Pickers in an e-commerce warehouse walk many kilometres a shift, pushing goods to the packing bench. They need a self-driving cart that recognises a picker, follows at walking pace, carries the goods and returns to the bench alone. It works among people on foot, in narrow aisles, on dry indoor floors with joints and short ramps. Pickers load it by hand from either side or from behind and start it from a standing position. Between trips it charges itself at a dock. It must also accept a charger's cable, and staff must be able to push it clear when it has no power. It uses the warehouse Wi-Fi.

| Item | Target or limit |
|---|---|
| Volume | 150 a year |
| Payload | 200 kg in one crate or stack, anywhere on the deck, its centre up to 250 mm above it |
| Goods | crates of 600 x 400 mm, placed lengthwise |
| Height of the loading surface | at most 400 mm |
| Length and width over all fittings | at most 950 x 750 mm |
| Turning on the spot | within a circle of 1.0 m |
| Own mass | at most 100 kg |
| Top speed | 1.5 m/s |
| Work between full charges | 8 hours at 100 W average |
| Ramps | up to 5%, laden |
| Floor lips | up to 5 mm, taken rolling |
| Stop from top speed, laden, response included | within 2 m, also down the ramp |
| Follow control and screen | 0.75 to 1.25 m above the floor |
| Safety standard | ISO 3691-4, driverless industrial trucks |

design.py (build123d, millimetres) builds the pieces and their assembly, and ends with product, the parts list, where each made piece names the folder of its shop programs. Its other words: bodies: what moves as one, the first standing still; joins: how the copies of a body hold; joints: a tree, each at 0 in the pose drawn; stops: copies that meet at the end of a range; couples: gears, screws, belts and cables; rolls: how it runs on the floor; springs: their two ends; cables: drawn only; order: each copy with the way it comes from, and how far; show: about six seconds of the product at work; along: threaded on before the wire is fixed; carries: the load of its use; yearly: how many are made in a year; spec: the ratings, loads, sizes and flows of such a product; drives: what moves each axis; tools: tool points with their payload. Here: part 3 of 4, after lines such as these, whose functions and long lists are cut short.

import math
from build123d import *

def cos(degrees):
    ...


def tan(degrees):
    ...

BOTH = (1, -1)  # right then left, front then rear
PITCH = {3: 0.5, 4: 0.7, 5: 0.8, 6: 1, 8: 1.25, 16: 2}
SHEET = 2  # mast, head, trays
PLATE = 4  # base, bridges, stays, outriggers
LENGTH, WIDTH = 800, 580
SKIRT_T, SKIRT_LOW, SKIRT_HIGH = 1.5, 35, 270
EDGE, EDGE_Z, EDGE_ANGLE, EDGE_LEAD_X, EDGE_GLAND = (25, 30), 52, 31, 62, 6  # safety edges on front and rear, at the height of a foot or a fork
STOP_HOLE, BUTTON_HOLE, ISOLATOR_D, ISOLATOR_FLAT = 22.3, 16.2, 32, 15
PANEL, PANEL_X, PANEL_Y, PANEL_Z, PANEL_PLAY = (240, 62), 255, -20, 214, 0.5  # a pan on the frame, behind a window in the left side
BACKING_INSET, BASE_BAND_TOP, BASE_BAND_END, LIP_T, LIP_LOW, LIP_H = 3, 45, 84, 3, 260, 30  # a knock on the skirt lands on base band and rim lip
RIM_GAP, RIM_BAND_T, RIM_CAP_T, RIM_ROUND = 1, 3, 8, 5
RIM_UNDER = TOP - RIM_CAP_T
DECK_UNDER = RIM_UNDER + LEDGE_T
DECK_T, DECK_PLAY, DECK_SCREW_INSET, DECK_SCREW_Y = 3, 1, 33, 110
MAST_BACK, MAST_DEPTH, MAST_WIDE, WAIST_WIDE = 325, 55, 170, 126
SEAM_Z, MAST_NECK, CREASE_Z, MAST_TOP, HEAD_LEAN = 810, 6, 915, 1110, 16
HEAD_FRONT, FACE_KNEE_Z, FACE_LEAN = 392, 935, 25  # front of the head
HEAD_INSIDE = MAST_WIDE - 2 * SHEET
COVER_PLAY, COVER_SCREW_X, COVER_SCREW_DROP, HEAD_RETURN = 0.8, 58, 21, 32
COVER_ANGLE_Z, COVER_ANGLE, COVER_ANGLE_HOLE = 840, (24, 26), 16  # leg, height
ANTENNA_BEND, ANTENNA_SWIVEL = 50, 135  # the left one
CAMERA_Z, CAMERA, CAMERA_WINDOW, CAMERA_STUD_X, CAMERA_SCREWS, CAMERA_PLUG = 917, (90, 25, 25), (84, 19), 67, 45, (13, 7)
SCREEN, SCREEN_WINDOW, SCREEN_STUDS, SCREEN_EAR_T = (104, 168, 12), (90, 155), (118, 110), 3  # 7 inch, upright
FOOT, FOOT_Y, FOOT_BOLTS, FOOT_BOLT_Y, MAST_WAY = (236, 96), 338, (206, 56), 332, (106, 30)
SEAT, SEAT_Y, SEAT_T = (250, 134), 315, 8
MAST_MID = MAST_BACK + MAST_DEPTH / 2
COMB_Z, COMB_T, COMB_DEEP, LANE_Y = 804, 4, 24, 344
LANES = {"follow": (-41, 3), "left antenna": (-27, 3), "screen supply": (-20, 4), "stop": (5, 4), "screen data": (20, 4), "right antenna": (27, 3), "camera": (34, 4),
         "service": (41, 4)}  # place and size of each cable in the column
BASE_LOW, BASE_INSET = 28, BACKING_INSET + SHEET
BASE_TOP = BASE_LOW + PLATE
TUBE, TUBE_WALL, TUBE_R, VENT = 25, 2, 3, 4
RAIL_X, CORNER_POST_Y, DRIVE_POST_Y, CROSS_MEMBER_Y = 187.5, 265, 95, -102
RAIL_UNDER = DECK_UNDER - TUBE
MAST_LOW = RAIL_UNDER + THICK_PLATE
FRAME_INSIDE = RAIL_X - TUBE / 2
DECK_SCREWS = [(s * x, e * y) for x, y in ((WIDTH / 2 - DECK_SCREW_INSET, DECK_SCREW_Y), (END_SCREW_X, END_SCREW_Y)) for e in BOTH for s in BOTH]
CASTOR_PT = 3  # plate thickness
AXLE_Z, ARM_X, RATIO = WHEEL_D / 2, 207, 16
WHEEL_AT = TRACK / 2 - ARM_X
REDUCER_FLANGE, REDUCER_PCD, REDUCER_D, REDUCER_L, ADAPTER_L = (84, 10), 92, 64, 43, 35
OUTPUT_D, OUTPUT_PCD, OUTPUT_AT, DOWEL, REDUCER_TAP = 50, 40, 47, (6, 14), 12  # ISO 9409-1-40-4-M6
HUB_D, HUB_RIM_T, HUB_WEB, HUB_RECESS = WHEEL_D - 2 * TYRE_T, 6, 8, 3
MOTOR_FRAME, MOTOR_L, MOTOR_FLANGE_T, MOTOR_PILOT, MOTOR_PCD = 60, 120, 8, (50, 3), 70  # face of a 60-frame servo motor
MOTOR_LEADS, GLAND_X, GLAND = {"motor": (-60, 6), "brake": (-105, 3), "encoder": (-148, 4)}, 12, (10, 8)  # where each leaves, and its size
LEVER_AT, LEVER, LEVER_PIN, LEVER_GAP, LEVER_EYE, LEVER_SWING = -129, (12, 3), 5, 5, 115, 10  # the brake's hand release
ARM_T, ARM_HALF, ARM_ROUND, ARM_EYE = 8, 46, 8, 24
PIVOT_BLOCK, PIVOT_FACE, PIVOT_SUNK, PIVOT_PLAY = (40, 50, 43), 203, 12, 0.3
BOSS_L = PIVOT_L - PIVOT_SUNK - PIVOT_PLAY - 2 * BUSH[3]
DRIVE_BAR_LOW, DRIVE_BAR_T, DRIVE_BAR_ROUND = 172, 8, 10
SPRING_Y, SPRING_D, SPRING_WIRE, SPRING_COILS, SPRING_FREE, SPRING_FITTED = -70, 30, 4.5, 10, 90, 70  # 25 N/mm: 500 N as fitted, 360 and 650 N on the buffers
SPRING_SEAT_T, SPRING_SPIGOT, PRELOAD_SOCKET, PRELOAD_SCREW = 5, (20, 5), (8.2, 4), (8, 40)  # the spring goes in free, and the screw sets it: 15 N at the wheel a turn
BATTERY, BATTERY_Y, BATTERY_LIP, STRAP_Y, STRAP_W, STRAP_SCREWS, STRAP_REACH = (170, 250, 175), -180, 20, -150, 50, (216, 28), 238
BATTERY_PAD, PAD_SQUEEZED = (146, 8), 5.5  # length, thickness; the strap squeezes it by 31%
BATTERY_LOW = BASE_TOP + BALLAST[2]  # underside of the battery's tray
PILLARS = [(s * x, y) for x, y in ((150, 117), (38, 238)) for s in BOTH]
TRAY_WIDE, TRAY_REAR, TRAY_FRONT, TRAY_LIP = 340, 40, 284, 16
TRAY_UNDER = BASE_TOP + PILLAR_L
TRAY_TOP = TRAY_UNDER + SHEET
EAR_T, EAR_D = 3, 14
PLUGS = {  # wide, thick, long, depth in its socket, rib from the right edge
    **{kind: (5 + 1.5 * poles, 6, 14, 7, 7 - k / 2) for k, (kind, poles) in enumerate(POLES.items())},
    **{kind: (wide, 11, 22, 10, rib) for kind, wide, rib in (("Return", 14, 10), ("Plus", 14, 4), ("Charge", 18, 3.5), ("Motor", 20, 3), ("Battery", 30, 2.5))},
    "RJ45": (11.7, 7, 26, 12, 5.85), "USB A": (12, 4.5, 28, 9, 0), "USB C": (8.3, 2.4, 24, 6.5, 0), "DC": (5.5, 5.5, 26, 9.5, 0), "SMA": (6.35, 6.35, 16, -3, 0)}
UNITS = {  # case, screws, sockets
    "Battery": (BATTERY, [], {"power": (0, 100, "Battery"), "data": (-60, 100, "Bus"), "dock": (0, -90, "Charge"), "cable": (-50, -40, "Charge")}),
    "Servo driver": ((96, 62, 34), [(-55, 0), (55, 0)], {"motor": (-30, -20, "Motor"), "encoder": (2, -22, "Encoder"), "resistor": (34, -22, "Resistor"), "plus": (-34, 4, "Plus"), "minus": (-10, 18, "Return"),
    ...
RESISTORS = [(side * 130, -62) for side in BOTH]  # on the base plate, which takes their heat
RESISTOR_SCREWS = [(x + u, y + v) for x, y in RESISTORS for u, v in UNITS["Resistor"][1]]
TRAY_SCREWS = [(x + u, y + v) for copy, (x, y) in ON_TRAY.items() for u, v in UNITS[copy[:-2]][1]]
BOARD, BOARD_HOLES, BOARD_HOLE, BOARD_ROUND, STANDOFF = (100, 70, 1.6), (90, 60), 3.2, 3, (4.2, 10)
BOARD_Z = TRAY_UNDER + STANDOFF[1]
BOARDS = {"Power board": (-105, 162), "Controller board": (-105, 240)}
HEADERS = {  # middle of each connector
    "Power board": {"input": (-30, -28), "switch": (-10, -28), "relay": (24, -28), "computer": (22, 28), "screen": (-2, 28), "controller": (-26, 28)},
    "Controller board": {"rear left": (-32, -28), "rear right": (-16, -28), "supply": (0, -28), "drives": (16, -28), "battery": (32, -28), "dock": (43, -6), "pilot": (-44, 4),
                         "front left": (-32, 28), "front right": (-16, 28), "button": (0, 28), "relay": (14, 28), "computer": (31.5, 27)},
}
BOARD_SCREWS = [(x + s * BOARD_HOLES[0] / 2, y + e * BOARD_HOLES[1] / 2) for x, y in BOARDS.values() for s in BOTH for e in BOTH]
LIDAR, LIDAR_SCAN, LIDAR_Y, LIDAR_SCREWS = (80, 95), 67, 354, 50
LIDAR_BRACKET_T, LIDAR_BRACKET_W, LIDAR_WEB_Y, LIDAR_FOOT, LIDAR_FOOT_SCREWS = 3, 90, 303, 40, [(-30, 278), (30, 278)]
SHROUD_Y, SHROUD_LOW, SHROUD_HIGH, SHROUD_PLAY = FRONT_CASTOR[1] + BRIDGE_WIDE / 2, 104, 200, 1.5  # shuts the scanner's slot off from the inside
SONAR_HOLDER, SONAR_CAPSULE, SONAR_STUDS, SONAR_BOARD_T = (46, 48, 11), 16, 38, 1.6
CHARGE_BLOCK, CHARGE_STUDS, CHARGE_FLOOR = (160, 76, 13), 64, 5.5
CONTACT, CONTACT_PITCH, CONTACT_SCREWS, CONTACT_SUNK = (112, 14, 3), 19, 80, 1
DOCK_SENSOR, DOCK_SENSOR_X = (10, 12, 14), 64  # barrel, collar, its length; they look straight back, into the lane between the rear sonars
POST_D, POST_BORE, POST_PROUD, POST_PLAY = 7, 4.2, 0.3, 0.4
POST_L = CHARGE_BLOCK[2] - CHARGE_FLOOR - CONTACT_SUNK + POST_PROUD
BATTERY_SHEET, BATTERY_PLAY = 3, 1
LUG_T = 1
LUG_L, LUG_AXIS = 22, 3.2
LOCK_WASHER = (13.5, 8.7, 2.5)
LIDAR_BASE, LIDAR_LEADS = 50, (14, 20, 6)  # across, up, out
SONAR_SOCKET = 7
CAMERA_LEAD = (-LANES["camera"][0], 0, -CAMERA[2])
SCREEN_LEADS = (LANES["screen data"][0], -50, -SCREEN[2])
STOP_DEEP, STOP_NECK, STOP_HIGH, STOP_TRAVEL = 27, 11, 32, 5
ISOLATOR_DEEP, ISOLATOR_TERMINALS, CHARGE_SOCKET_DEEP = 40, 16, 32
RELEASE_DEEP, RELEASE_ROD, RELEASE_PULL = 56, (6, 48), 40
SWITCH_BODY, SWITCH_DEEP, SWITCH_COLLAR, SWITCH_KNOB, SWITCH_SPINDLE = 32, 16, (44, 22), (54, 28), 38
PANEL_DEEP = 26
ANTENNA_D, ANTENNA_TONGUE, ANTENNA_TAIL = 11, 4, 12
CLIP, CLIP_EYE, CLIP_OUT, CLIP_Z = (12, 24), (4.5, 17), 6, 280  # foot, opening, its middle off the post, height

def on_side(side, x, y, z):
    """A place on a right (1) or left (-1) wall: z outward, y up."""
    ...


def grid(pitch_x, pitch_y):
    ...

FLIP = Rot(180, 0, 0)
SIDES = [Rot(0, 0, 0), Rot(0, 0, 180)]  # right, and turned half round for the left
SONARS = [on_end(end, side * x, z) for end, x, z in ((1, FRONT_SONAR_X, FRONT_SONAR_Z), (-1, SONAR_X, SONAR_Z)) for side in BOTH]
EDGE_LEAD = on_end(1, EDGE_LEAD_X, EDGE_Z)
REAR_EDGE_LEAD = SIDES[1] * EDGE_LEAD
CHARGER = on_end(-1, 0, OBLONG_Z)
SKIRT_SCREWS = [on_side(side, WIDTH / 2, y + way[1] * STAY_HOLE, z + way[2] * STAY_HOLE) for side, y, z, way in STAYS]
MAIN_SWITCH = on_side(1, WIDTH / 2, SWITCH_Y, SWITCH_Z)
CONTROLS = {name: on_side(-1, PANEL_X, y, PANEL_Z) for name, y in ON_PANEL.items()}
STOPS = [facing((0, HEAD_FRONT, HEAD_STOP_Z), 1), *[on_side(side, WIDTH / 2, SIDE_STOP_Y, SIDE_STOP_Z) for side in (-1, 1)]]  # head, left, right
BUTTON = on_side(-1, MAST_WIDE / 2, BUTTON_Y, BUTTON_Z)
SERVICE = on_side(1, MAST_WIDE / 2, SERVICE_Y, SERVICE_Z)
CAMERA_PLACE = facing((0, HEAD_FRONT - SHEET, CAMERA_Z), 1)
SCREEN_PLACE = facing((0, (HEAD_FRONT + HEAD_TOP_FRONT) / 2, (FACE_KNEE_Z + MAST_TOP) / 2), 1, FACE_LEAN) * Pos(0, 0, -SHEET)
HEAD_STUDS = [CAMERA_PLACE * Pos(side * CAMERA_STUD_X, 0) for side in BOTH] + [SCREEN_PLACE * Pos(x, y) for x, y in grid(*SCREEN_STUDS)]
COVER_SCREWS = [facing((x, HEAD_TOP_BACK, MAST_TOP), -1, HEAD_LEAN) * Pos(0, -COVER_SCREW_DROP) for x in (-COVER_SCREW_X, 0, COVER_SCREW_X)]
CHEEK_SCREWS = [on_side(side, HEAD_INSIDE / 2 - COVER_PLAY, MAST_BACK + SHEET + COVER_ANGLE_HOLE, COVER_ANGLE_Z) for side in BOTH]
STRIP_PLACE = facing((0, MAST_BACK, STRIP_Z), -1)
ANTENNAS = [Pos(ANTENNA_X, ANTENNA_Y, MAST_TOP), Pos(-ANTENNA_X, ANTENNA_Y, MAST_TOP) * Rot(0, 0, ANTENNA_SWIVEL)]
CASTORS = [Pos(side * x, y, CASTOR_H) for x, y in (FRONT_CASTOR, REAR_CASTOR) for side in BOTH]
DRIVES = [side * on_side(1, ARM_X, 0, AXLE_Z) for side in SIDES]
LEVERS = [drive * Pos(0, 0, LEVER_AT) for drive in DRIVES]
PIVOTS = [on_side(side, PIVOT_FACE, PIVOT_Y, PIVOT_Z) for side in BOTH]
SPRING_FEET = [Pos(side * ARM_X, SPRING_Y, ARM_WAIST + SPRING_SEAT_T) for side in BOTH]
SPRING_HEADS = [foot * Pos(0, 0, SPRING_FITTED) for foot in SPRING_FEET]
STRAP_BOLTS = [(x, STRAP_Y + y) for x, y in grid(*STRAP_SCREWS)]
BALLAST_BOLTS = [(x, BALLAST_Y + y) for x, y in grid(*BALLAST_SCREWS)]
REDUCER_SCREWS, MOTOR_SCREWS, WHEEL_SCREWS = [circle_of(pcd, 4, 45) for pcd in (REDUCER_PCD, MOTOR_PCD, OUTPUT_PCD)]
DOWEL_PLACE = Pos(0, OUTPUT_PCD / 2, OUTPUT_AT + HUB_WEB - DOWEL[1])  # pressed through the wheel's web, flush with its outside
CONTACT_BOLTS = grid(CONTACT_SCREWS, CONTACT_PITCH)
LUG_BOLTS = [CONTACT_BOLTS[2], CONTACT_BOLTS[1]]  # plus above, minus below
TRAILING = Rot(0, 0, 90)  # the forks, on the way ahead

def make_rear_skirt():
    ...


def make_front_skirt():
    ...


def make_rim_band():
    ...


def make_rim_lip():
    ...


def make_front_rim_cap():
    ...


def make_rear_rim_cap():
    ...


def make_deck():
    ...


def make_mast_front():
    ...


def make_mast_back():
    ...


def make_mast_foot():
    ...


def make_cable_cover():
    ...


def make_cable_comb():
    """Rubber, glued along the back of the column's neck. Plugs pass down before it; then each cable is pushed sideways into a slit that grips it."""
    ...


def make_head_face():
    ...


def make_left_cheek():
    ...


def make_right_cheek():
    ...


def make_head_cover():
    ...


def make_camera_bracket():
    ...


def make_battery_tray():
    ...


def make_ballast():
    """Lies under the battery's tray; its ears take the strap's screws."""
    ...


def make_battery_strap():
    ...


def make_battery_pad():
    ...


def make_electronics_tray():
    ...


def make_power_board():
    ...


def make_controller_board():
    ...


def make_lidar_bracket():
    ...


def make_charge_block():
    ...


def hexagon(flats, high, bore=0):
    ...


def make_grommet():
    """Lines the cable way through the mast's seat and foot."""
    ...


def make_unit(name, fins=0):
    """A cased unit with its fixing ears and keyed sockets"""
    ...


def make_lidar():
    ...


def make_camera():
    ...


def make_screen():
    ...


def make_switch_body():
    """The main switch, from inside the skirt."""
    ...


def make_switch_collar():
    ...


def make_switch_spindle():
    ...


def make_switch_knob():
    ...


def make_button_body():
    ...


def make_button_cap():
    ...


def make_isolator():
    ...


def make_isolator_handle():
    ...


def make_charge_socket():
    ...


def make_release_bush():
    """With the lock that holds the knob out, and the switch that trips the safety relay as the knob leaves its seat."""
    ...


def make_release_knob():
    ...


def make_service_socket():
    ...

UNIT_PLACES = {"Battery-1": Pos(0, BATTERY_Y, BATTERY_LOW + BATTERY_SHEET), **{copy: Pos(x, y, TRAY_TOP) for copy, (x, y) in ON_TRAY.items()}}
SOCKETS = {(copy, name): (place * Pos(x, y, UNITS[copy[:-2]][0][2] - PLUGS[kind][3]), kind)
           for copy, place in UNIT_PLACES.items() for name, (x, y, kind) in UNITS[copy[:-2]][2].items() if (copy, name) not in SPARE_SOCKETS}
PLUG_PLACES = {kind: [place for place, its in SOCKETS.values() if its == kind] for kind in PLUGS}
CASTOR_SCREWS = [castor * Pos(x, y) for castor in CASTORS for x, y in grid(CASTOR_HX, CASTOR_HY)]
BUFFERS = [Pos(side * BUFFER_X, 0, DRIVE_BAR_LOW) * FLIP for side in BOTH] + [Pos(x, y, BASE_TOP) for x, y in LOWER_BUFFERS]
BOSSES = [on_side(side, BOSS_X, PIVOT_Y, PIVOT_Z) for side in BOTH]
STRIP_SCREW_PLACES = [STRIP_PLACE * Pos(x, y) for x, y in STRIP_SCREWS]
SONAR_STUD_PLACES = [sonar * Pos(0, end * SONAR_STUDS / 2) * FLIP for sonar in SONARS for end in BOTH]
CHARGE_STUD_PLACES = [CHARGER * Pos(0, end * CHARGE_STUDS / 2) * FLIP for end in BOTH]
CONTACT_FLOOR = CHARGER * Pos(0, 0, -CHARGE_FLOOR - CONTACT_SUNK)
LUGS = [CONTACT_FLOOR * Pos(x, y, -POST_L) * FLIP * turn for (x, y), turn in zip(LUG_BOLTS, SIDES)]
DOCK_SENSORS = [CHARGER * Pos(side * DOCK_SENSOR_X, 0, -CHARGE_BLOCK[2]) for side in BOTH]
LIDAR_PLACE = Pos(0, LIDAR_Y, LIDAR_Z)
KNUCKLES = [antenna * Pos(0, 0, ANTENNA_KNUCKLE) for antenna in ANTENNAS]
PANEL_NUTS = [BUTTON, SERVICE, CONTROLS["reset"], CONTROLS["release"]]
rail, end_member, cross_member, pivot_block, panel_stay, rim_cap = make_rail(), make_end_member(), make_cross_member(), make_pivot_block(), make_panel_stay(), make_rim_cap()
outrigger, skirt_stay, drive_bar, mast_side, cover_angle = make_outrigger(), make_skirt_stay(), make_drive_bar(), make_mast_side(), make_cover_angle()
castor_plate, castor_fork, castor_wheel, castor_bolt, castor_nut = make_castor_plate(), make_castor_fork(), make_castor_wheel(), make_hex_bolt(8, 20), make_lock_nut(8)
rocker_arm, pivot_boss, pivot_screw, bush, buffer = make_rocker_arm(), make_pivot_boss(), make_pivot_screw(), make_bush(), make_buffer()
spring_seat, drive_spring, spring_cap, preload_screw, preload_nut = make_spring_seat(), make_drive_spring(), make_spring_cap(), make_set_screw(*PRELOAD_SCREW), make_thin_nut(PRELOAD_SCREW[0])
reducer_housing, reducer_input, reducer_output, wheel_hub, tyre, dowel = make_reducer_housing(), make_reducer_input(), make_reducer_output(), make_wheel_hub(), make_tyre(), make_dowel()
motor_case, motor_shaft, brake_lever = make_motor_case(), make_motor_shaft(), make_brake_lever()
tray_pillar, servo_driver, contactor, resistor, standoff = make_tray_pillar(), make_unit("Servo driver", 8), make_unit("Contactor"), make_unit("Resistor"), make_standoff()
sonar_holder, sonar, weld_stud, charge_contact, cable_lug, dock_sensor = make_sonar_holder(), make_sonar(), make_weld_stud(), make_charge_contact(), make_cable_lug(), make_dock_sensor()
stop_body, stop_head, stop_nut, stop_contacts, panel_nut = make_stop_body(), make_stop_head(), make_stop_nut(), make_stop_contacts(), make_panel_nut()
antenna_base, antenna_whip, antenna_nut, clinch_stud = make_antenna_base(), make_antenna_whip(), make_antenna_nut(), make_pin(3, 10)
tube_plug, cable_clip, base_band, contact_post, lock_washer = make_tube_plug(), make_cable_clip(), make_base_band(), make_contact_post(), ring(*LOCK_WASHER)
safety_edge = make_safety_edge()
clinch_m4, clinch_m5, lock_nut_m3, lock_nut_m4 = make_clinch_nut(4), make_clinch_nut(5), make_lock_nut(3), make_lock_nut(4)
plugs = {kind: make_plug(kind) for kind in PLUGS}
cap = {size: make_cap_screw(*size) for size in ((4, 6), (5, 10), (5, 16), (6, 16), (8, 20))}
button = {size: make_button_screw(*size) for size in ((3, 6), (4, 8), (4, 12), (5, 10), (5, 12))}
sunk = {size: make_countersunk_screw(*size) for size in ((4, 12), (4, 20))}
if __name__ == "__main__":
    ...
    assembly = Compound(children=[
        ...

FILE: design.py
        Pos(0, MAST_MID, RAIL_UNDER - SEAT_T) * make_grommet(),  # Grommet-1

        *[place * castor_plate for place in CASTORS],  # Castor plate
        *[place * TRAILING * castor_fork for place in CASTORS],  # Castor fork
        *[place * TRAILING * castor_wheel for place in CASTORS],  # Castor wheel
        *[place * Pos(0, 0, -CASTOR_PT) * FLIP * castor_bolt for place in CASTOR_SCREWS],  # Castor bolt
        *[place * Pos(0, 0, PLATE) * castor_nut for place in CASTOR_SCREWS],  # Castor nut

        *[on_side(1, x, 0, AXLE_Z) * rocker_arm for x in (ARM_X, -ARM_X - ARM_T)],  # Rocker arm
        *[place * pivot_boss for place in BOSSES],  # Pivot boss
        *[place * spring_seat for place in SPRING_FEET],  # Spring seat
        *[place * end * bush for place in BOSSES for end in (FLIP, Pos(0, 0, BOSS_L))],  # Pivot bush
        *[place * Pos(0, 0, -PIVOT_SUNK) * pivot_screw for place in PIVOTS],  # Pivot screw
        *[place * buffer for place in BUFFERS],  # Buffer
        *[place * drive_spring for place in SPRING_FEET],  # Drive spring
        *[place * FLIP * spring_cap for place in SPRING_HEADS],  # Spring cap
        *[place * Pos(0, 0, SPRING_SEAT_T - PRELOAD_SOCKET[1] + PRELOAD_SCREW[1]) * preload_screw for place in SPRING_HEADS],  # Preload screw
        *[Pos(side * ARM_X, SPRING_Y, DRIVE_BAR_LOW + DRIVE_BAR_T) * preload_nut for side in BOTH],  # Preload nut

        *[drive * reducer_housing for drive in DRIVES],  # Reducer housing
        *[drive * reducer_output for drive in DRIVES],  # Reducer output
        *[drive * reducer_input for drive in DRIVES],  # Reducer input
        *[drive * Pos(x, y, ARM_T) * cap[6, 16] for drive in DRIVES for x, y in REDUCER_SCREWS],  # Reducer screw
        *[drive * motor_case for drive in DRIVES],  # Motor case
        *[drive * motor_shaft for drive in DRIVES],  # Motor shaft
        *[place * brake_lever for place in LEVERS],  # Brake lever
        *[drive * Pos(x, y, -ADAPTER_L - MOTOR_FLANGE_T) * FLIP * cap[5, 16] for drive in DRIVES for x, y in MOTOR_SCREWS],  # Motor screw
        *[drive * DOWEL_PLACE * dowel for drive in DRIVES],  # Dowel
        *[drive * wheel_hub for drive in DRIVES],  # Wheel hub
        *[drive * Pos(0, 0, WHEEL_AT) * tyre for drive in DRIVES],  # Tyre
        *[drive * Pos(x, y, OUTPUT_AT + HUB_WEB) * cap[6, 16] for drive in DRIVES for x, y in WHEEL_SCREWS],  # Wheel screw

        Pos(0, 0, BASE_TOP) * make_ballast(),  # Ballast-1
        *[Pos(x, y, BASE_LOW) * FLIP * button[5, 12] for x, y in BALLAST_BOLTS],  # Ballast screw
        Pos(0, BATTERY_Y, BATTERY_LOW) * make_battery_tray(),  # Battery tray-1
        UNIT_PLACES["Battery-1"] * make_unit("Battery"),  # Battery-1
        Pos(0, STRAP_Y, BATTERY_LOW + BATTERY_SHEET) * make_battery_strap(),  # Battery strap-1
        Pos(0, STRAP_Y, BATTERY_LOW + BATTERY_SHEET + BATTERY[2] + PAD_SQUEEZED - BATTERY_PAD[1]) * make_battery_pad(),  # Battery pad-1
        *[Pos(x, y, BATTERY_LOW + BATTERY_SHEET + PLATE) * button[4, 12] for x, y in STRAP_BOLTS],  # Strap screw
        *[Pos(x, y, BASE_TOP) * tray_pillar for x, y in PILLARS],  # Tray pillar
        *[Pos(x, y, BASE_LOW) * FLIP * button[5, 12] for x, y in PILLARS],  # Pillar screw
        Pos(0, 0, TRAY_UNDER) * make_electronics_tray(),  # Electronics tray-1
        *[Pos(x, y, TRAY_TOP) * button[5, 12] for x, y in PILLARS],  # Tray screw
        *[Pos(x, y, TRAY_UNDER) * FLIP * clinch_m4 for x, y in TRAY_SCREWS],  # Tray nut
        *[Pos(x, y, TRAY_TOP + EAR_T) * button[4, 8] for x, y in TRAY_SCREWS],  # Unit screw
        *[UNIT_PLACES[f"Servo driver-{n}"] * servo_driver for n in (1, 2)],  # Servo driver
        *[UNIT_PLACES[f"Contactor-{n}"] * contactor for n in (1, 2)],  # Contactor
        UNIT_PLACES["Fuse block-1"] * make_unit("Fuse block"),  # Fuse block-1
        UNIT_PLACES["Safety relay-1"] * make_unit("Safety relay"),  # Safety relay-1
        UNIT_PLACES["Computer-1"] * make_unit("Computer", 10),  # Computer-1
        *[Pos(x, y, BASE_TOP) * resistor for x, y in RESISTORS],  # Resistor
        *[Pos(x, y, BASE_TOP + EAR_T) * button[4, 8] for x, y in RESISTOR_SCREWS],  # Resistor screw
        *[place * plugs["Resistor"] for place in PLUG_PLACES["Resistor"]],  # Resistor plug
        *[place * plugs["Bus"] for place in PLUG_PLACES["Bus"]],  # Bus plug
        *[place * plugs["Logic"] for place in PLUG_PLACES["Logic"]],  # Logic plug
        *[place * plugs["Field"] for place in PLUG_PLACES["Field"]],  # Field plug
        *[place * plugs["Coil"] for place in PLUG_PLACES["Coil"]],  # Coil plug
        *[place * plugs["Speed"] for place in PLUG_PLACES["Speed"]],  # Speed plug
        *[place * plugs["Stop"] for place in PLUG_PLACES["Stop"]],  # Stop plug
        *[place * plugs["STO"] for place in PLUG_PLACES["STO"]],  # STO plug
        *[place * plugs["Encoder"] for place in PLUG_PLACES["Encoder"]],  # Encoder plug
        *[place * plugs["Output"] for place in PLUG_PLACES["Output"]],  # Output plug
        *[place * plugs["Input"] for place in PLUG_PLACES["Input"]],  # Input plug
        *[place * plugs["Return"] for place in PLUG_PLACES["Return"]],  # Return plug
        *[place * plugs["Plus"] for place in PLUG_PLACES["Plus"]],  # Plus plug
        *[place * plugs["Charge"] for place in PLUG_PLACES["Charge"]],  # Charge plug
        *[place * plugs["Motor"] for place in PLUG_PLACES["Motor"]],  # Motor plug
        *[place * plugs["Battery"] for place in PLUG_PLACES["Battery"]],  # Battery plug
        *[place * plugs["RJ45"] for place in PLUG_PLACES["RJ45"]],  # RJ45 plug
        *[place * plugs["USB A"] for place in PLUG_PLACES["USB A"]],  # USB A plug
        *[place * plugs["USB C"] for place in PLUG_PLACES["USB C"]],  # USB C plug
        *[place * plugs["DC"] for place in PLUG_PLACES["DC"]],  # DC plug
        *[place * plugs["SMA"] for place in PLUG_PLACES["SMA"]],  # SMA plug
        *[Pos(x, y, TRAY_UNDER) * standoff for x, y in BOARD_SCREWS],  # Standoff
        Pos(*BOARDS["Power board"], BOARD_Z) * make_power_board(),  # Power board-1
        Pos(*BOARDS["Controller board"], BOARD_Z) * make_controller_board(),  # Controller board-1
        *[Pos(x, y, BOARD_Z + BOARD[2]) * button[3, 6] for x, y in BOARD_SCREWS],  # Board screw
        make_lidar_bracket(),  # Lidar bracket-1
        *[Pos(x, y, BASE_TOP + LIDAR_BRACKET_T) * clinch_m5 for x, y in LIDAR_FOOT_SCREWS],  # Bracket nut
        *[Pos(x, y, BASE_LOW) * FLIP * button[5, 10] for x, y in LIDAR_FOOT_SCREWS],  # Bracket screw
        LIDAR_PLACE * make_lidar(),  # Lidar-1
        *[LIDAR_PLACE * Pos(x, y, -LIDAR_BRACKET_T) * FLIP * cap[5, 10] for x, y in grid(LIDAR_SCREWS, LIDAR_SCREWS)],  # Lidar screw

        Pos(0, 0, RAIL_UNDER) * make_mast_foot(),  # Mast foot-1
        *[Pos(x, FOOT_BOLT_Y + y, MAST_LOW) * lock_washer for x, y in grid(*FOOT_BOLTS)],  # Mast lock washer
        *[Pos(x, FOOT_BOLT_Y + y, MAST_LOW + LOCK_WASHER[2]) * cap[8, 20] for x, y in grid(*FOOT_BOLTS)],  # Mast screw
        make_mast_front(),  # Mast front-1
        make_mast_back(),  # Mast back-1
        *[Pos(0, MAST_MID) * side * mast_side for side in SIDES],  # Mast side
        Pos(0, 0, COMB_Z) * make_cable_comb(),  # Cable comb-1
        STRIP_PLACE * make_cable_cover(),  # Cable cover-1
        *[place * Pos(0, 0, SKIRT_T) * button[4, 8] for place in STRIP_SCREW_PLACES],  # Cable cover screw
        *[place * Pos(0, 0, -SHEET) * FLIP * clinch_m4 for place in STRIP_SCREW_PLACES],  # Mast nut
        Pos(-MAST_WIDE / 2, 0) * make_left_cheek(),  # Left cheek-1
        Pos(HEAD_INSIDE / 2, 0) * make_right_cheek(),  # Right cheek-1
        make_head_face(),  # Head face-1
        make_head_cover(),  # Head cover-1
        *[Pos(side * (HEAD_INSIDE / 2 - COVER_PLAY), MAST_BACK + SHEET, COVER_ANGLE_Z) * Rot(0, 90 - 90 * side, 0) * cover_angle for side in BOTH],  # Cover angle
        *[place * button[4, 8] for place in COVER_SCREWS],  # Head cover screw
        *[place * cap[4, 6] for place in CHEEK_SCREWS],  # Peg screw
        *[place * Pos(0, 0, -SHEET * (1 + (place in COVER_SCREWS))) * FLIP * clinch_m4 for place in COVER_SCREWS + CHEEK_SCREWS],  # Head nut
        *[place * Pos(0, 0, SHEET) * FLIP * clinch_stud for place in HEAD_STUDS],  # Head stud
        CAMERA_PLACE * make_camera(),  # Camera-1
        CAMERA_PLACE * make_camera_bracket(),  # Camera bracket-1

        *[CAMERA_PLACE * Pos(side * CAMERA_SCREWS / 2, 0, -CAMERA[2] - SHEET) * FLIP * button[3, 6] for side in BOTH],  # Camera screw
        *[place * Pos(0, 0, -SHEET) * FLIP * lock_nut_m3 for place in HEAD_STUDS[:2]],  # Camera nut
        SCREEN_PLACE * make_screen(),  # Screen-1
        *[place * Pos(0, 0, -SCREEN_EAR_T) * FLIP * lock_nut_m3 for place in HEAD_STUDS[2:]],  # Screen nut
        BUTTON * make_button_body(),  # Follow button-1
        BUTTON * make_button_cap(),  # Follow button cap-1
        SERVICE * make_service_socket(),  # Service socket-1
        *[place * Pos(0, 0, -SHEET) * FLIP * panel_nut for place in PANEL_NUTS],  # Panel nut
        *[place * antenna_base for place in ANTENNAS],  # Antenna base
        *[place * Rot(0, bend, 0) * antenna_whip for place, bend in zip(KNUCKLES, (0, ANTENNA_BEND))],  # Antenna whip
        *[place * Pos(0, 0, -SHEET) * FLIP * antenna_nut for place in ANTENNAS],  # Antenna nut
        *[place * stop_body for place in STOPS],  # Stop button
        *[place * stop_head for place in STOPS],  # Stop button head
        *[place * Pos(0, 0, -wall) * FLIP * stop_nut for place, wall in zip(STOPS, (SHEET, RIM_BAND_T, RIM_BAND_T))],  # Stop button nut
        *[place * stop_contacts for place in STOPS],  # Stop button contacts
        CONTROLS["reset"] * make_button_body(),  # Reset button-1
        CONTROLS["reset"] * make_button_cap(),  # Reset button cap-1
        CONTROLS["charge"] * make_charge_socket(),  # Charge socket-1
        CONTROLS["charge"] * Pos(0, 0, -SHEET) * FLIP * hexagon(27, 4, 22),  # Charge socket nut-1
        CONTROLS["release"] * make_release_bush(),  # Release bush-1
        CONTROLS["release"] * make_release_knob(),  # Release knob-1
        CONTROLS["isolator"] * make_isolator(),  # Isolator-1
        CONTROLS["isolator"] * make_isolator_handle(),  # Isolator handle-1
        CONTROLS["isolator"] * Pos(0, 0, -SHEET) * FLIP * hexagon(38, 5, ISOLATOR_D),  # Isolator nut-1

        make_front_skirt(),  # Front skirt-1
        make_rear_skirt(),  # Rear skirt-1
        *[side * safety_edge for side in SIDES],  # Safety edge
        *[place * button[4, 8] for place in SKIRT_SCREWS],  # Skirt screw
        *[place * weld_stud for place in SONAR_STUD_PLACES + CHARGE_STUD_PLACES],  # Weld stud
        *[place * sonar_holder for place in SONARS],  # Sonar holder
        *[place * sonar for place in SONARS],  # Sonar
        *[place * Pos(0, 0, SONAR_HOLDER[2] + SONAR_BOARD_T) * lock_nut_m3 for place in SONAR_STUD_PLACES],  # Sonar nut
        CHARGER * make_charge_block(),  # Charge block-1
        *[place * Pos(0, 0, CHARGE_BLOCK[2]) * lock_nut_m3 for place in CHARGE_STUD_PLACES],  # Charge block nut
        *[CONTACT_FLOOR * Pos(0, end * CONTACT_PITCH / 2) * charge_contact for end in BOTH],  # Charge contact
        *[CONTACT_FLOOR * Pos(x, y, CONTACT[2]) * sunk[4, 20] for x, y in CONTACT_BOLTS],  # Contact screw
        *[CONTACT_FLOOR * Pos(x, y, -POST_L) * contact_post for x, y in LUG_BOLTS],  # Contact post
        *[place * cable_lug for place in LUGS],  # Cable lug
        *[place * dock_sensor for place in DOCK_SENSORS],  # Dock sensor
        *[CHARGER * Pos(x, y, -CHARGE_BLOCK[2] - (POST_PROUD + LUG_T) * ((x, y) in LUG_BOLTS)) * FLIP * lock_nut_m4 for x, y in CONTACT_BOLTS],  # Contact nut
        MAIN_SWITCH * make_switch_body(),  # Main switch-1
        MAIN_SWITCH * make_switch_spindle(),  # Switch spindle-1
        MAIN_SWITCH * make_switch_collar(),  # Switch collar-1
        MAIN_SWITCH * make_switch_knob(),  # Switch knob-1
        Pos(0, 0, SKIRT_HIGH + RIM_GAP) * make_rim_band(),  # Rim band-1
        Pos(0, 0, LIP_LOW) * SIDES[1] * make_rim_lip(),  # Rim lip-1
        *[side * Pos(0, 0, RIM_UNDER) * rim_cap for side in SIDES],  # Rim cap
        Pos(0, 0, RIM_UNDER) * make_front_rim_cap(),  # Front rim cap-1
        Pos(0, 0, RIM_UNDER) * make_rear_rim_cap(),  # Rear rim cap-1
        Pos(0, 0, DECK_UNDER) * make_deck(),  # Deck-1
        *[Pos(x, y, DECK_UNDER + DECK_T) * sunk[4, 12] for x, y in DECK_SCREWS],  # Deck screw
    ])


# ---------------------------------------------------------------- harness

BEND = 3.6  # least bend radius, in cable diameters
LEAD_OUT = 22  # straight run from a terminal that doesn't look up
CLIP_X = CLIP_OUT - FRAME_INSIDE
CLIP_LANE = (CLIP_X, DRIVE_POST_Y + 2 * TUBE)  # the cables of the rear sonars and the dock sensors run back along the left posts
RISER_Y, SHEATH_HIGH = (TRAY_FRONT + SHROUD_Y) / 2, 290


def point(place, x=0, y=0, z=0):
    return (place * Pos(x, y, z)).position


def plug(copy, socket, aside=0):
    """Where a cable leaves a plug; several leave side by side."""
    place, kind = SOCKETS[copy, socket]
    return [point(place, x=aside, z=PLUGS[kind][2])]


def header(board, name, aside=0):
    return [Vector(*BOARDS[board], BOARD_Z + BOARD[2]) + Vector(*HEADERS[board][name]) + Vector(0, aside)]


def lead(place, x, y, z, way, reach=LEAD_OUT):
    """A terminal at that point of a place, and the first corner of its cable."""
    return [point(place, x, y, z), point(place, *(Vector(x, y, z) + Vector(way) * reach))]


def cable(d, colour, height, start, end, *corners):
    """From one terminal up or down to a level, along it round the corners, and on to the other terminal; every bend is an arc."""
    line = [*start, *[Vector(x, y, height) for x, y in ((start[-1].X, start[-1].Y), *corners, (end[-1].X, end[-1].Y))], *end[::-1]]
    ways = [(b - a).normalized() for a, b in zip(line, line[1:])]
    through = [(line[0], ways[0])]
    for corner, before, after in zip(line[1:], ways, ways[1:]):
        setback = BEND * d * tan(before.get_angle(after) / 2)
        through += [(corner - before * setback, before), (corner + after * setback, after)]
    through.append((line[-1], ways[-1]))
    return {"d": d, "finish": f"{colour} plastic", "through": [["chassis", list(at), list(way)] for at, way in through]}


def motor_cable(colour, height, n, name, end, *corners):
    """It rises from its gland on the rocking motor and falls to its plug; the loop between rolls as the wheel moves."""
    (at, d), top = MOTOR_LEADS[name], MOTOR_FRAME / 2 + GLAND[1]
    run = cable(d, colour, height, [point(DRIVES[n], GLAND_X, top, at)], end, *corners)
    run["through"][:2] = [[f"{HANDS[n]} rocker", list(point(DRIVES[n], GLAND_X, up, at)), [0, 0, 1]] for up in (top, top + LEAD_OUT)]
    return run


def release_cables():
    """One Bowden cable lifts both brakes: its sheath loops round to push on the right lever, and its wire goes on to pull the left one."""
    right, left = [point(lever, y=LEVER_EYE) for lever in LEVERS]
    half, radius, turn = LEVER[1] / 2, (SHEATH_HIGH - right.Z) / 2, right.X + RELEASE_PULL - 10
    knob, bush = [list(point(CONTROLS["release"], z=-deep)) for deep in (RELEASE_ROD[1], RELEASE_DEEP)]
    sheath = [["chassis", bush, [1, 0, 0]], *[["chassis", [x, 0, SHEATH_HIGH], [1, 0, 0]] for x in (left.X, turn)], ["chassis", [turn + radius, 0, SHEATH_HIGH - radius], [0, 0, -1]],
              *[["right brake lever", [x, 0, right.Z], [-1, 0, 0]] for x in (turn, right.X + half)]]
    wire = [["brake release", knob, [1, 0, 0]], *sheath, ["left brake lever", [left.X - half, 0, left.Z], [-1, 0, 0]]]
    return [{"d": 5, "finish": "black plastic", "through": sheath}, {"d": 1.5, "finish": "steel", "through": wire}]


def cheek_lead(place, lane):
    """From a button or socket in a cheek to its lane."""
    x = LANES[lane][0]
    return [Vector(math.copysign(MAST_WIDE / 2 - PANEL_DEEP, x), LANE_Y, place.position.Z), Vector(x, LANE_Y, place.position.Z)]


def panel_lead(name, deep, aside=0, inward=RAIL_X):
    """From the back of a control on the side panel, to so far from the cart's middle."""
    return lead(CONTROLS[name], aside, 0, -deep, BACK, PANEL_X - deep - inward)


HANDS = ("right", "left")
BACK = (0, 0, -1)
SONAR_LEADS = [lead(place, 0, 0, -SONAR_HOLDER[2] - SONAR_SOCKET, BACK, 16) for place in SONARS]
LIDAR_PORTS = [lead(LIDAR_PLACE, side * LIDAR_LEADS[0], -LIDAR[0] / 2 - LIDAR_LEADS[2], LIDAR_LEADS[1], (0, -1, 0), LIDAR_Y - LIDAR[0] / 2 - LIDAR_LEADS[2] - RISER_Y) for side in (*BOTH, 0)]
EDGE_PORT = lead(EDGE_LEAD, 0, 0, -EDGE_GLAND, BACK, point(EDGE_LEAD, z=-EDGE_GLAND).Y - RISER_Y)
REAR_EDGE_PORT = lead(REAR_EDGE_LEAD, 0, 0, -EDGE_GLAND, BACK, 2 * LEAD_OUT)
SCREEN_PORTS = [lead(SCREEN_PLACE, -side * SCREEN_LEADS[0], *SCREEN_LEADS[1:], BACK, (point(SCREEN_PLACE, *SCREEN_LEADS).Y - LANE_Y) / cos(FACE_LEAN)) for side in BOTH]
ANTENNA_LEADS = [lead(place, 0, 0, -ANTENNA_TAIL, BACK) + [Vector(LANES[f"{hand} antenna"][0], LANE_Y, CREASE_Z - LEAD_OUT)] for place, hand in zip(ANTENNAS, HANDS)]
CAMERA_PORT = lead(CAMERA_PLACE, *CAMERA_LEAD, BACK, point(CAMERA_PLACE, *CAMERA_LEAD).Y - LANE_Y)
STOP_REACH = WIDTH / 2 - FRAME_INSIDE + TUBE
STOP_LEADS = [lead(place, -LANES["stop"][0], 0, -STOP_DEEP, BACK, reach - STOP_DEEP) for place, reach in zip(STOPS, (HEAD_FRONT - LANE_Y, STOP_REACH, STOP_REACH))]
STOP_LINK = lead(STOPS[1], LANES["stop"][0], 0, -STOP_DEEP, BACK, STOP_REACH - STOP_DEEP)  # from the left stop button on to the right one
DOCK_LEADS = [lead(place, 0, 0, -DOCK_SENSOR[2], BACK) for place in DOCK_SENSORS]
RESISTOR_LEADS = [[Vector(x, y, BASE_TOP + UNITS["Resistor"][0][2])] for x, y in RESISTORS]
LUG_LEADS = [lead(place, -LUG_L, 0, LUG_AXIS, (-1, 0, 0)) for place in LUGS]
RELAY_IN = {name: plug("Safety relay-1", "inputs", 8 * k - 20) for k, name in enumerate(("side stop", "reset", "release", "status", "lidar", "edge"))}
RELAY_OUT = {name: plug("Safety relay-1", "outputs", 6 * k - 18) for k, name in enumerate(("supply", "first coil", "second coil", "left drive", "left brake", "right drive", "right brake"))}

# Rails
#   25.6 V, 50 A (80 A for seconds): battery (BMS, fuse, thermistor) - 10 mm2 - isolator - fuse block (50 A) - two contactors in a row - 6 mm2 - each servo driver (20 A rated, 40 A peak); the return runs through the fuse block's bar
#   25.6 V, 3 A: fuse block (5 A) - power board, switched by the main switch; its converters bear 60 V, and give the next three rails
#   24 V regulated, 1.25 A: power board - safety relay - contactor coils, brake coils, the drivers' control inputs, lidar, the controller board's optocouplers
#   12 V, 3 A: power board - computer, screen;  5 V, 2 A: power board - its branch fuse (1 A) - controller board (0.5 A at most, 3.3 V on board) - four sonars, two dock sensors
#   29.2 V, 20 A: dock contacts, or a charger in the side socket - the battery's two charge ports. Each has an ideal diode: the contacts are dead to the touch, and a flat or switched-off cart still charges
# Each servo driver feeds its motor (three phases, 2.5 mm2), reads its encoder, and hangs on the controller's CAN bus, which a plug ends at the right driver.
# The right driver's chopper burns in the right resistor what the battery doesn't take. The left resistor lies across the second contactor, which closes once it has charged the drivers.
# Stop circuit. All three stop buttons, the lidar's protective field, both safety edges, the brake release's switch (two channels each) and a missing heartbeat trip the safety relay.
#   The rim's two stop buttons lie in series on one input. The rear edge has its own, and shares the head stop's plug.
#   Each of an edge's two contact strips carries one channel out and back: pressing shorts the channels, a broken core opens one, and either trips.
#   Each motor's sin/cos encoder is wired through its driver to the relay, which so knows the speed and direction of both wheels.
#   A trip is a stop of category 1 (SS1): the relay drops the drivers' quick-stop inputs, the motors brake at 0.8 m/s2 into battery and resistor, and the relay watches that ramp.
#   At a standstill it takes the torque off and opens its two contacts in the brake coils' lead, so the brakes only hold. They stop the cart only if the ramp is missed for 0.2 s or the supply fails.
#   After a field trip the contactors stay in, and two seconds of clear field let the cart go on. Every other trip also drops both contactors, and needs the reset button.
#   The reset is taken only with both mirror contacts closed and the brake release pushed home. It starts nothing: the follow button does. No coil hangs on the drivers' link, and the computer keeps its supply.
#   The charger's plug bridges the side socket's pilot to its minus, which is the battery's. The controller then gives no heartbeat, so the cart can't drive off with the lead in, live or dead.
# Fields. By the faster wheel's speed, the relay picks the lidar's field set on two pairs of lines. A warning field, half a metre longer, has the controller slow down before anything trips.
#   up to m/s                                  0.3    0.8    1.2    1.5
#   protective field in m, from the edge       0.35   0.8    1.35   1.9
# Reversing and turning on the spot. The relay trips above 0.05 m/s backward, and above 0.3 m/s at a swinging corner. It also switches both drivers to a current that pushes with 250 N at most,
#   and trips if a wheel stalls at that for a second. The buzzer sounds, and the controller stops for what the rear sonars see beside the lane and the dock sensors in it.
# The controller board meets the relay at 24 V through optocouplers (heartbeat out; ready and warning field in), and the computer through a USB A to B lead and its own USB-serial bridge.
# Camera, screen, lidar data, service socket and antennas go to the computer; sonars, dock sensors, follow button, the charge socket's pilot and the battery's data line to the controller board.
# The battery is changed with the deck off: its leads and those of the rear skirt are unplugged from above, and the skirt slides off past the side panel. The side stops' contact blocks unclip, so the rim lifts off.
# The plugs on the boards, sensors, safety edges, buttons and screen, and the lugs on the isolator, are left out
CABLES = [
    cable(6, "red", 295, plug("Battery-1", "power", -7), panel_lead("isolator", ISOLATOR_DEEP, ISOLATOR_TERMINALS / 2)),
    cable(6, "red", 265, panel_lead("isolator", ISOLATOR_DEEP, -ISOLATOR_TERMINALS / 2), plug("Fuse block-1", "battery", -7)),
    cable(6, "black", 280, plug("Battery-1", "power", 7), plug("Fuse block-1", "battery", 7)),
    cable(6, "red", 250, plug("Fuse block-1", "plus"), plug("Contactor-1", "in")),
    cable(6, "red", 265, plug("Contactor-1", "right"), plug("Contactor-2", "in")),
    cable(5, "red", 250, plug("Contactor-2", "right"), plug("Servo driver-1", "plus")),
    cable(5, "red", 270, plug("Contactor-2", "left"), plug("Servo driver-2", "plus")),
    cable(5, "black", 260, plug("Fuse block-1", "right"), plug("Servo driver-1", "minus"), (55, 125)),
    cable(5, "black", 255, plug("Fuse block-1", "left"), plug("Servo driver-2", "minus")),
    cable(4, "white", 220, plug("Servo driver-1", "resistor"), RESISTOR_LEADS[0]),
    cable(4, "white", 270, plug("Contactor-2", "bypass"), RESISTOR_LEADS[1]),
    cable(5, "red", 295, LUG_LEADS[0], plug("Battery-1", "dock", -4)),
    cable(5, "black", 285, LUG_LEADS[1], plug("Battery-1", "dock", 4)),
    cable(6, "black", 294, panel_lead("charge", CHARGE_SOCKET_DEEP), plug("Battery-1", "cable")),
    cable(4, "red", 230, plug("Fuse block-1", "logic"), header("Power board", "input")),
    cable(4, "red", 235, lead(MAIN_SWITCH, 0, 0, -SKIRT_T - SWITCH_DEEP, BACK), header("Power board", "switch")),
    cable(3, "red", 245, header("Power board", "relay"), RELAY_OUT["supply"], (80, 120)),
    cable(4, "yellow", 240, header("Power board", "computer"), plug("Computer-1", "supply")),
    cable(4, "yellow", 215, header("Power board", "screen"), SCREEN_PORTS[1]),
    cable(3, "yellow", 195, header("Power board", "controller"), header("Controller board", "supply")),
    cable(4, "violet", 220, header("Controller board", "drives"), plug("Servo driver-2", "bus in")),
    cable(4, "violet", 260, plug("Servo driver-2", "bus out"), plug("Servo driver-1", "bus in")),
    cable(4, "violet", 280, header("Controller board", "battery"), plug("Battery-1", "data")),
    cable(3, "grey", 205, header("Controller board", "front right"), SONAR_LEADS[0]),
    cable(3, "grey", 205, header("Controller board", "front left"), SONAR_LEADS[1]),
    cable(3, "grey", CLIP_Z - 2, header("Controller board", "rear right"), SONAR_LEADS[2], CLIP_LANE, (CLIP_X, -CORNER_POST_Y - 1.5 * TUBE)),
    cable(3, "grey", CLIP_Z - 6, header("Controller board", "rear left"), SONAR_LEADS[3], CLIP_LANE, (CLIP_X, -CORNER_POST_Y - TUBE)),
    cable(3, "grey", CLIP_Z + 2, header("Controller board", "dock", -4), DOCK_LEADS[0], CLIP_LANE, (CLIP_X, -CORNER_POST_Y - TUBE)),
    cable(3, "grey", CLIP_Z + 6, header("Controller board", "dock", 4), DOCK_LEADS[1], CLIP_LANE, (CLIP_X, -CORNER_POST_Y - TUBE)),
    cable(3, "grey", 225, header("Controller board", "button"), cheek_lead(BUTTON, "follow")),
    cable(4, "grey", 250, header("Controller board", "relay"), RELAY_IN["status"]),
    cable(4, "black", 295, header("Controller board", "computer"), plug("Computer-1", "link")),
    cable(3, "orange", 250, RELAY_OUT["first coil"], plug("Contactor-1", "coil")),
    cable(3, "orange", 255, RELAY_OUT["second coil"], plug("Contactor-2", "coil")),
    cable(3, "orange", 260, RELAY_OUT["right drive"], plug("Servo driver-1", "torque off")),
    cable(3, "orange", 265, RELAY_OUT["left drive"], plug("Servo driver-2", "torque off")),
    cable(4, "orange", 260, plug("Safety relay-1", "head stop"), STOP_LEADS[0]),
    cable(4, "orange", 250, RELAY_IN["side stop"], STOP_LEADS[1]),
    cable(4, "orange", 280, STOP_LINK, STOP_LEADS[2]),
    cable(3, "orange", 275, RELAY_IN["reset"], panel_lead("reset", PANEL_DEEP, 0, FRAME_INSIDE - TUBE / 2)),
    cable(3, "orange", 255, RELAY_IN["release"], panel_lead("release", RELEASE_DEEP, 5, FRAME_INSIDE + 5)),
    cable(4, "orange", 250, RELAY_IN["lidar"], LIDAR_PORTS[1]),
    cable(4, "orange", 275, plug("Safety relay-1", "field"), LIDAR_PORTS[2]),
    cable(4, "green", 285, plug("Servo driver-1", "speed"), plug("Safety relay-1", "right speed")),
    cable(4, "green", 305, plug("Servo driver-2", "speed"), plug("Safety relay-1", "left speed")),
    cable(4, "orange", 255, RELAY_IN["edge"], EDGE_PORT),
    cable(4, "orange", 272, plug("Safety relay-1", "head stop", 6), REAR_EDGE_PORT),
    cable(3, "orange", 240, header("Controller board", "pilot"), panel_lead("charge", CHARGE_SOCKET_DEEP, -6, FRAME_INSIDE - TUBE / 2)),
    cable(4, "blue", 240, plug("Computer-1", "lidar"), LIDAR_PORTS[0]),
    cable(4, "black", 245, plug("Computer-1", "screen"), SCREEN_PORTS[0]),
    cable(4, "black", 245, plug("Computer-1", "camera"), CAMERA_PORT),
    cable(4, "black", 245, plug("Computer-1", "service"), cheek_lead(SERVICE, "service")),
    cable(3, "black", 240, plug("Computer-1", "right antenna"), ANTENNA_LEADS[0]),
    cable(3, "black", 240, plug("Computer-1", "left antenna"), ANTENNA_LEADS[1]),
    motor_cable("orange", 235, 0, "motor", plug("Servo driver-1", "motor")),
    motor_cable("green", 225, 0, "encoder", plug("Servo driver-1", "encoder")),
    motor_cable("red", 310, 0, "brake", RELAY_OUT["right brake"]),
    motor_cable("orange", 235, 1, "motor", plug("Servo driver-2", "motor")),
    motor_cable("green", 220, 1, "encoder", plug("Servo driver-2", "encoder")),
    motor_cable("red", 265, 1, "brake", RELAY_OUT["left brake"]),
    *release_cables(),
]


# ---------------------------------------------------------------- product


def made(name, material, finish):
    return {name: {"folder": name.lower().replace(" ", "_"), "material": material, "finish": finish}}


def standard(size, *names):
    return {name: {"bought": size} for name in names}


def bought(title, parts):
    """parts: name: (material, finish, grams, threads ...)"""
    return {name: {"bought": title, "material": material, "finish": finish, "grams": grams, **({"threads": threads} if threads else {})} for name, (material, finish, grams, *threads) in parts.items()}


def thread(male, d, low, high, at=(0, 0), pitch=None):
    return {"male": male, "d": d, "pitch": pitch or PITCH[d], "from": [*at, low], "to": [*at, high]}


def copies(name, count, group=0):
    """The copies of a piece; with a group, its share of so many."""
    return [f"{name}-{group * count + k + 1}" for k in range(count)]


def one(n, *names):
    return [f"{name}-{n + 1}" for name in names]


def pairs(how, first, second):
    """Joins copy by copy; the shorter list is spread evenly over the longer."""
    count = max(len(first), len(second))
    return [[first[k * len(first) // count], second[k * len(second) // count], how] for k in range(count)]


def put(names, way, travel):
    return {"put": [names] if isinstance(names, str) else names, "from": list(way), "travel": travel}


def led(names, *moves):
    """A step of several straight moves, listed from its place outward."""
    return {"put": [names] if isinstance(names, str) else names, "path": [list(move) for move in moves]}


def normal(place, sign=1):
    return list(Plane(place).z_dir * sign)


def each(names, places, sign, travel):
    """One step a copy, along its place's z."""
    return [put(name, normal(place, sign), travel) for name, place in zip(names, places)]


def group(name, first, *steps):
    return {"group": name, "steps": [{"put": [first] if isinstance(first, str) else first}, *steps]}


ORANGE, BLACK, ZINC, BRIGHT = "#e0561f paint", "black paint", "zinc steel", "aluminium"
STEEL, STRONG_STEEL, THIN_STEEL, ALUMINIUM, SHEET_ALUMINIUM = "mild steel S235", "structural steel S355", "steel DC01", "aluminium 6061-T6", "aluminium 5052-H32"

PIECES = {}
for names, material, finish in (
        (("Base plate", "Base band", "Castor bridge", "Drive bar", "Skirt stay", "Panel stay", "Ballast"), STEEL, BLACK),
        (("Corner post", "Drive post", "Pivot post", "Rail", "End member", "Cross member", "Outrigger", "Mast seat"), STRONG_STEEL, BLACK),
        (("Pivot block", "Rocker arm", "Pivot boss", "Spring seat"), STRONG_STEEL, BLACK),
        (("Spring cap",), STRONG_STEEL, ZINC),
        (("Drive spring",), "spring steel", "blackened steel"),
        (("Side panel", "Lidar shroud"), THIN_STEEL, BLACK),
        (("Front skirt", "Rear skirt", "Mast front", "Mast back", "Mast side", "Cable cover", "Left cheek", "Right cheek", "Head face", "Head cover", "Cover angle"), THIN_STEEL, ORANGE),
        (("Mast foot",), STRONG_STEEL, ORANGE),
        (("Rim band", "Rim lip", "Rim cap", "Front rim cap", "Rear rim cap"), SHEET_ALUMINIUM, BLACK),
        (("Deck", "Electronics tray", "Lidar bracket"), SHEET_ALUMINIUM, BRIGHT),
        (("Battery tray", "Camera bracket"), THIN_STEEL, ZINC),
        (("Tray pillar",), ALUMINIUM, BRIGHT),
        (("Battery strap",), STEEL, ZINC),
        (("Cable comb",), "rubber NBR", "black rubber"),
        (("Battery pad",), "foam", "black rubber"),  # closed-cell EPDM, self-adhesive
        (("Sonar holder",), "PA12", "black plastic"),
        (("Charge block",), "PA12", "#3a2a22 plastic"),
        (("Charge contact",), "phosphor bronze", "#5a4030 bronze"),
        (("Contact post",), "brass C360", "tin"),
        (("Power board", "Controller board"), "FR4", "green plastic")):  # lacquered against dust and damp, which no step names
    for name in names:
        PIECES |= made(name, material, finish)

# Screws without a lock nut or lock washer go in with medium thread locker, which no join names
for size, names in {
        "ISO4762 M4x6": ["Peg screw"], "ISO4762 M5x10": ["Lidar screw"], "ISO4762 M5x16": ["Motor screw"], "ISO4762 M6x16": ["Reducer screw", "Wheel screw"], "ISO4762 M8x20": ["Mast screw"],
        "ISO4026 M8x40": ["Preload screw"], "ISO4035 M8": ["Preload nut"], "ISO4017 M8x20": ["Castor bolt"], "ISO7380 M3x6": ["Board screw", "Camera screw"],
        "ISO7380 M4x8": ["Unit screw", "Resistor screw", "Cable cover screw", "Head cover screw", "Skirt screw"], "ISO7380 M4x12": ["Strap screw"],
        "ISO7380 M5x10": ["Bracket screw"], "ISO7380 M5x12": ["Pillar screw", "Tray screw", "Ballast screw"], "ISO10642 M4x12": ["Deck screw"], "ISO10642 M4x20": ["Contact screw"], "ISO2338 6x14": ["Dowel"],
        "ISO10511 M3": ["Camera nut", "Screen nut", "Sonar nut", "Charge block nut"], "ISO10511 M4": ["Contact nut"], "ISO7040 M8": ["Castor nut"],
        "CLINCH M4": ["Tray nut", "Mast nut", "Head nut"], "CLINCH M5": ["Bracket nut"], "STUD M3x10": ["Head stud"], "STANDOFF M3x10": ["Standoff"]}.items():
    PIECES |= standard(size, *names)
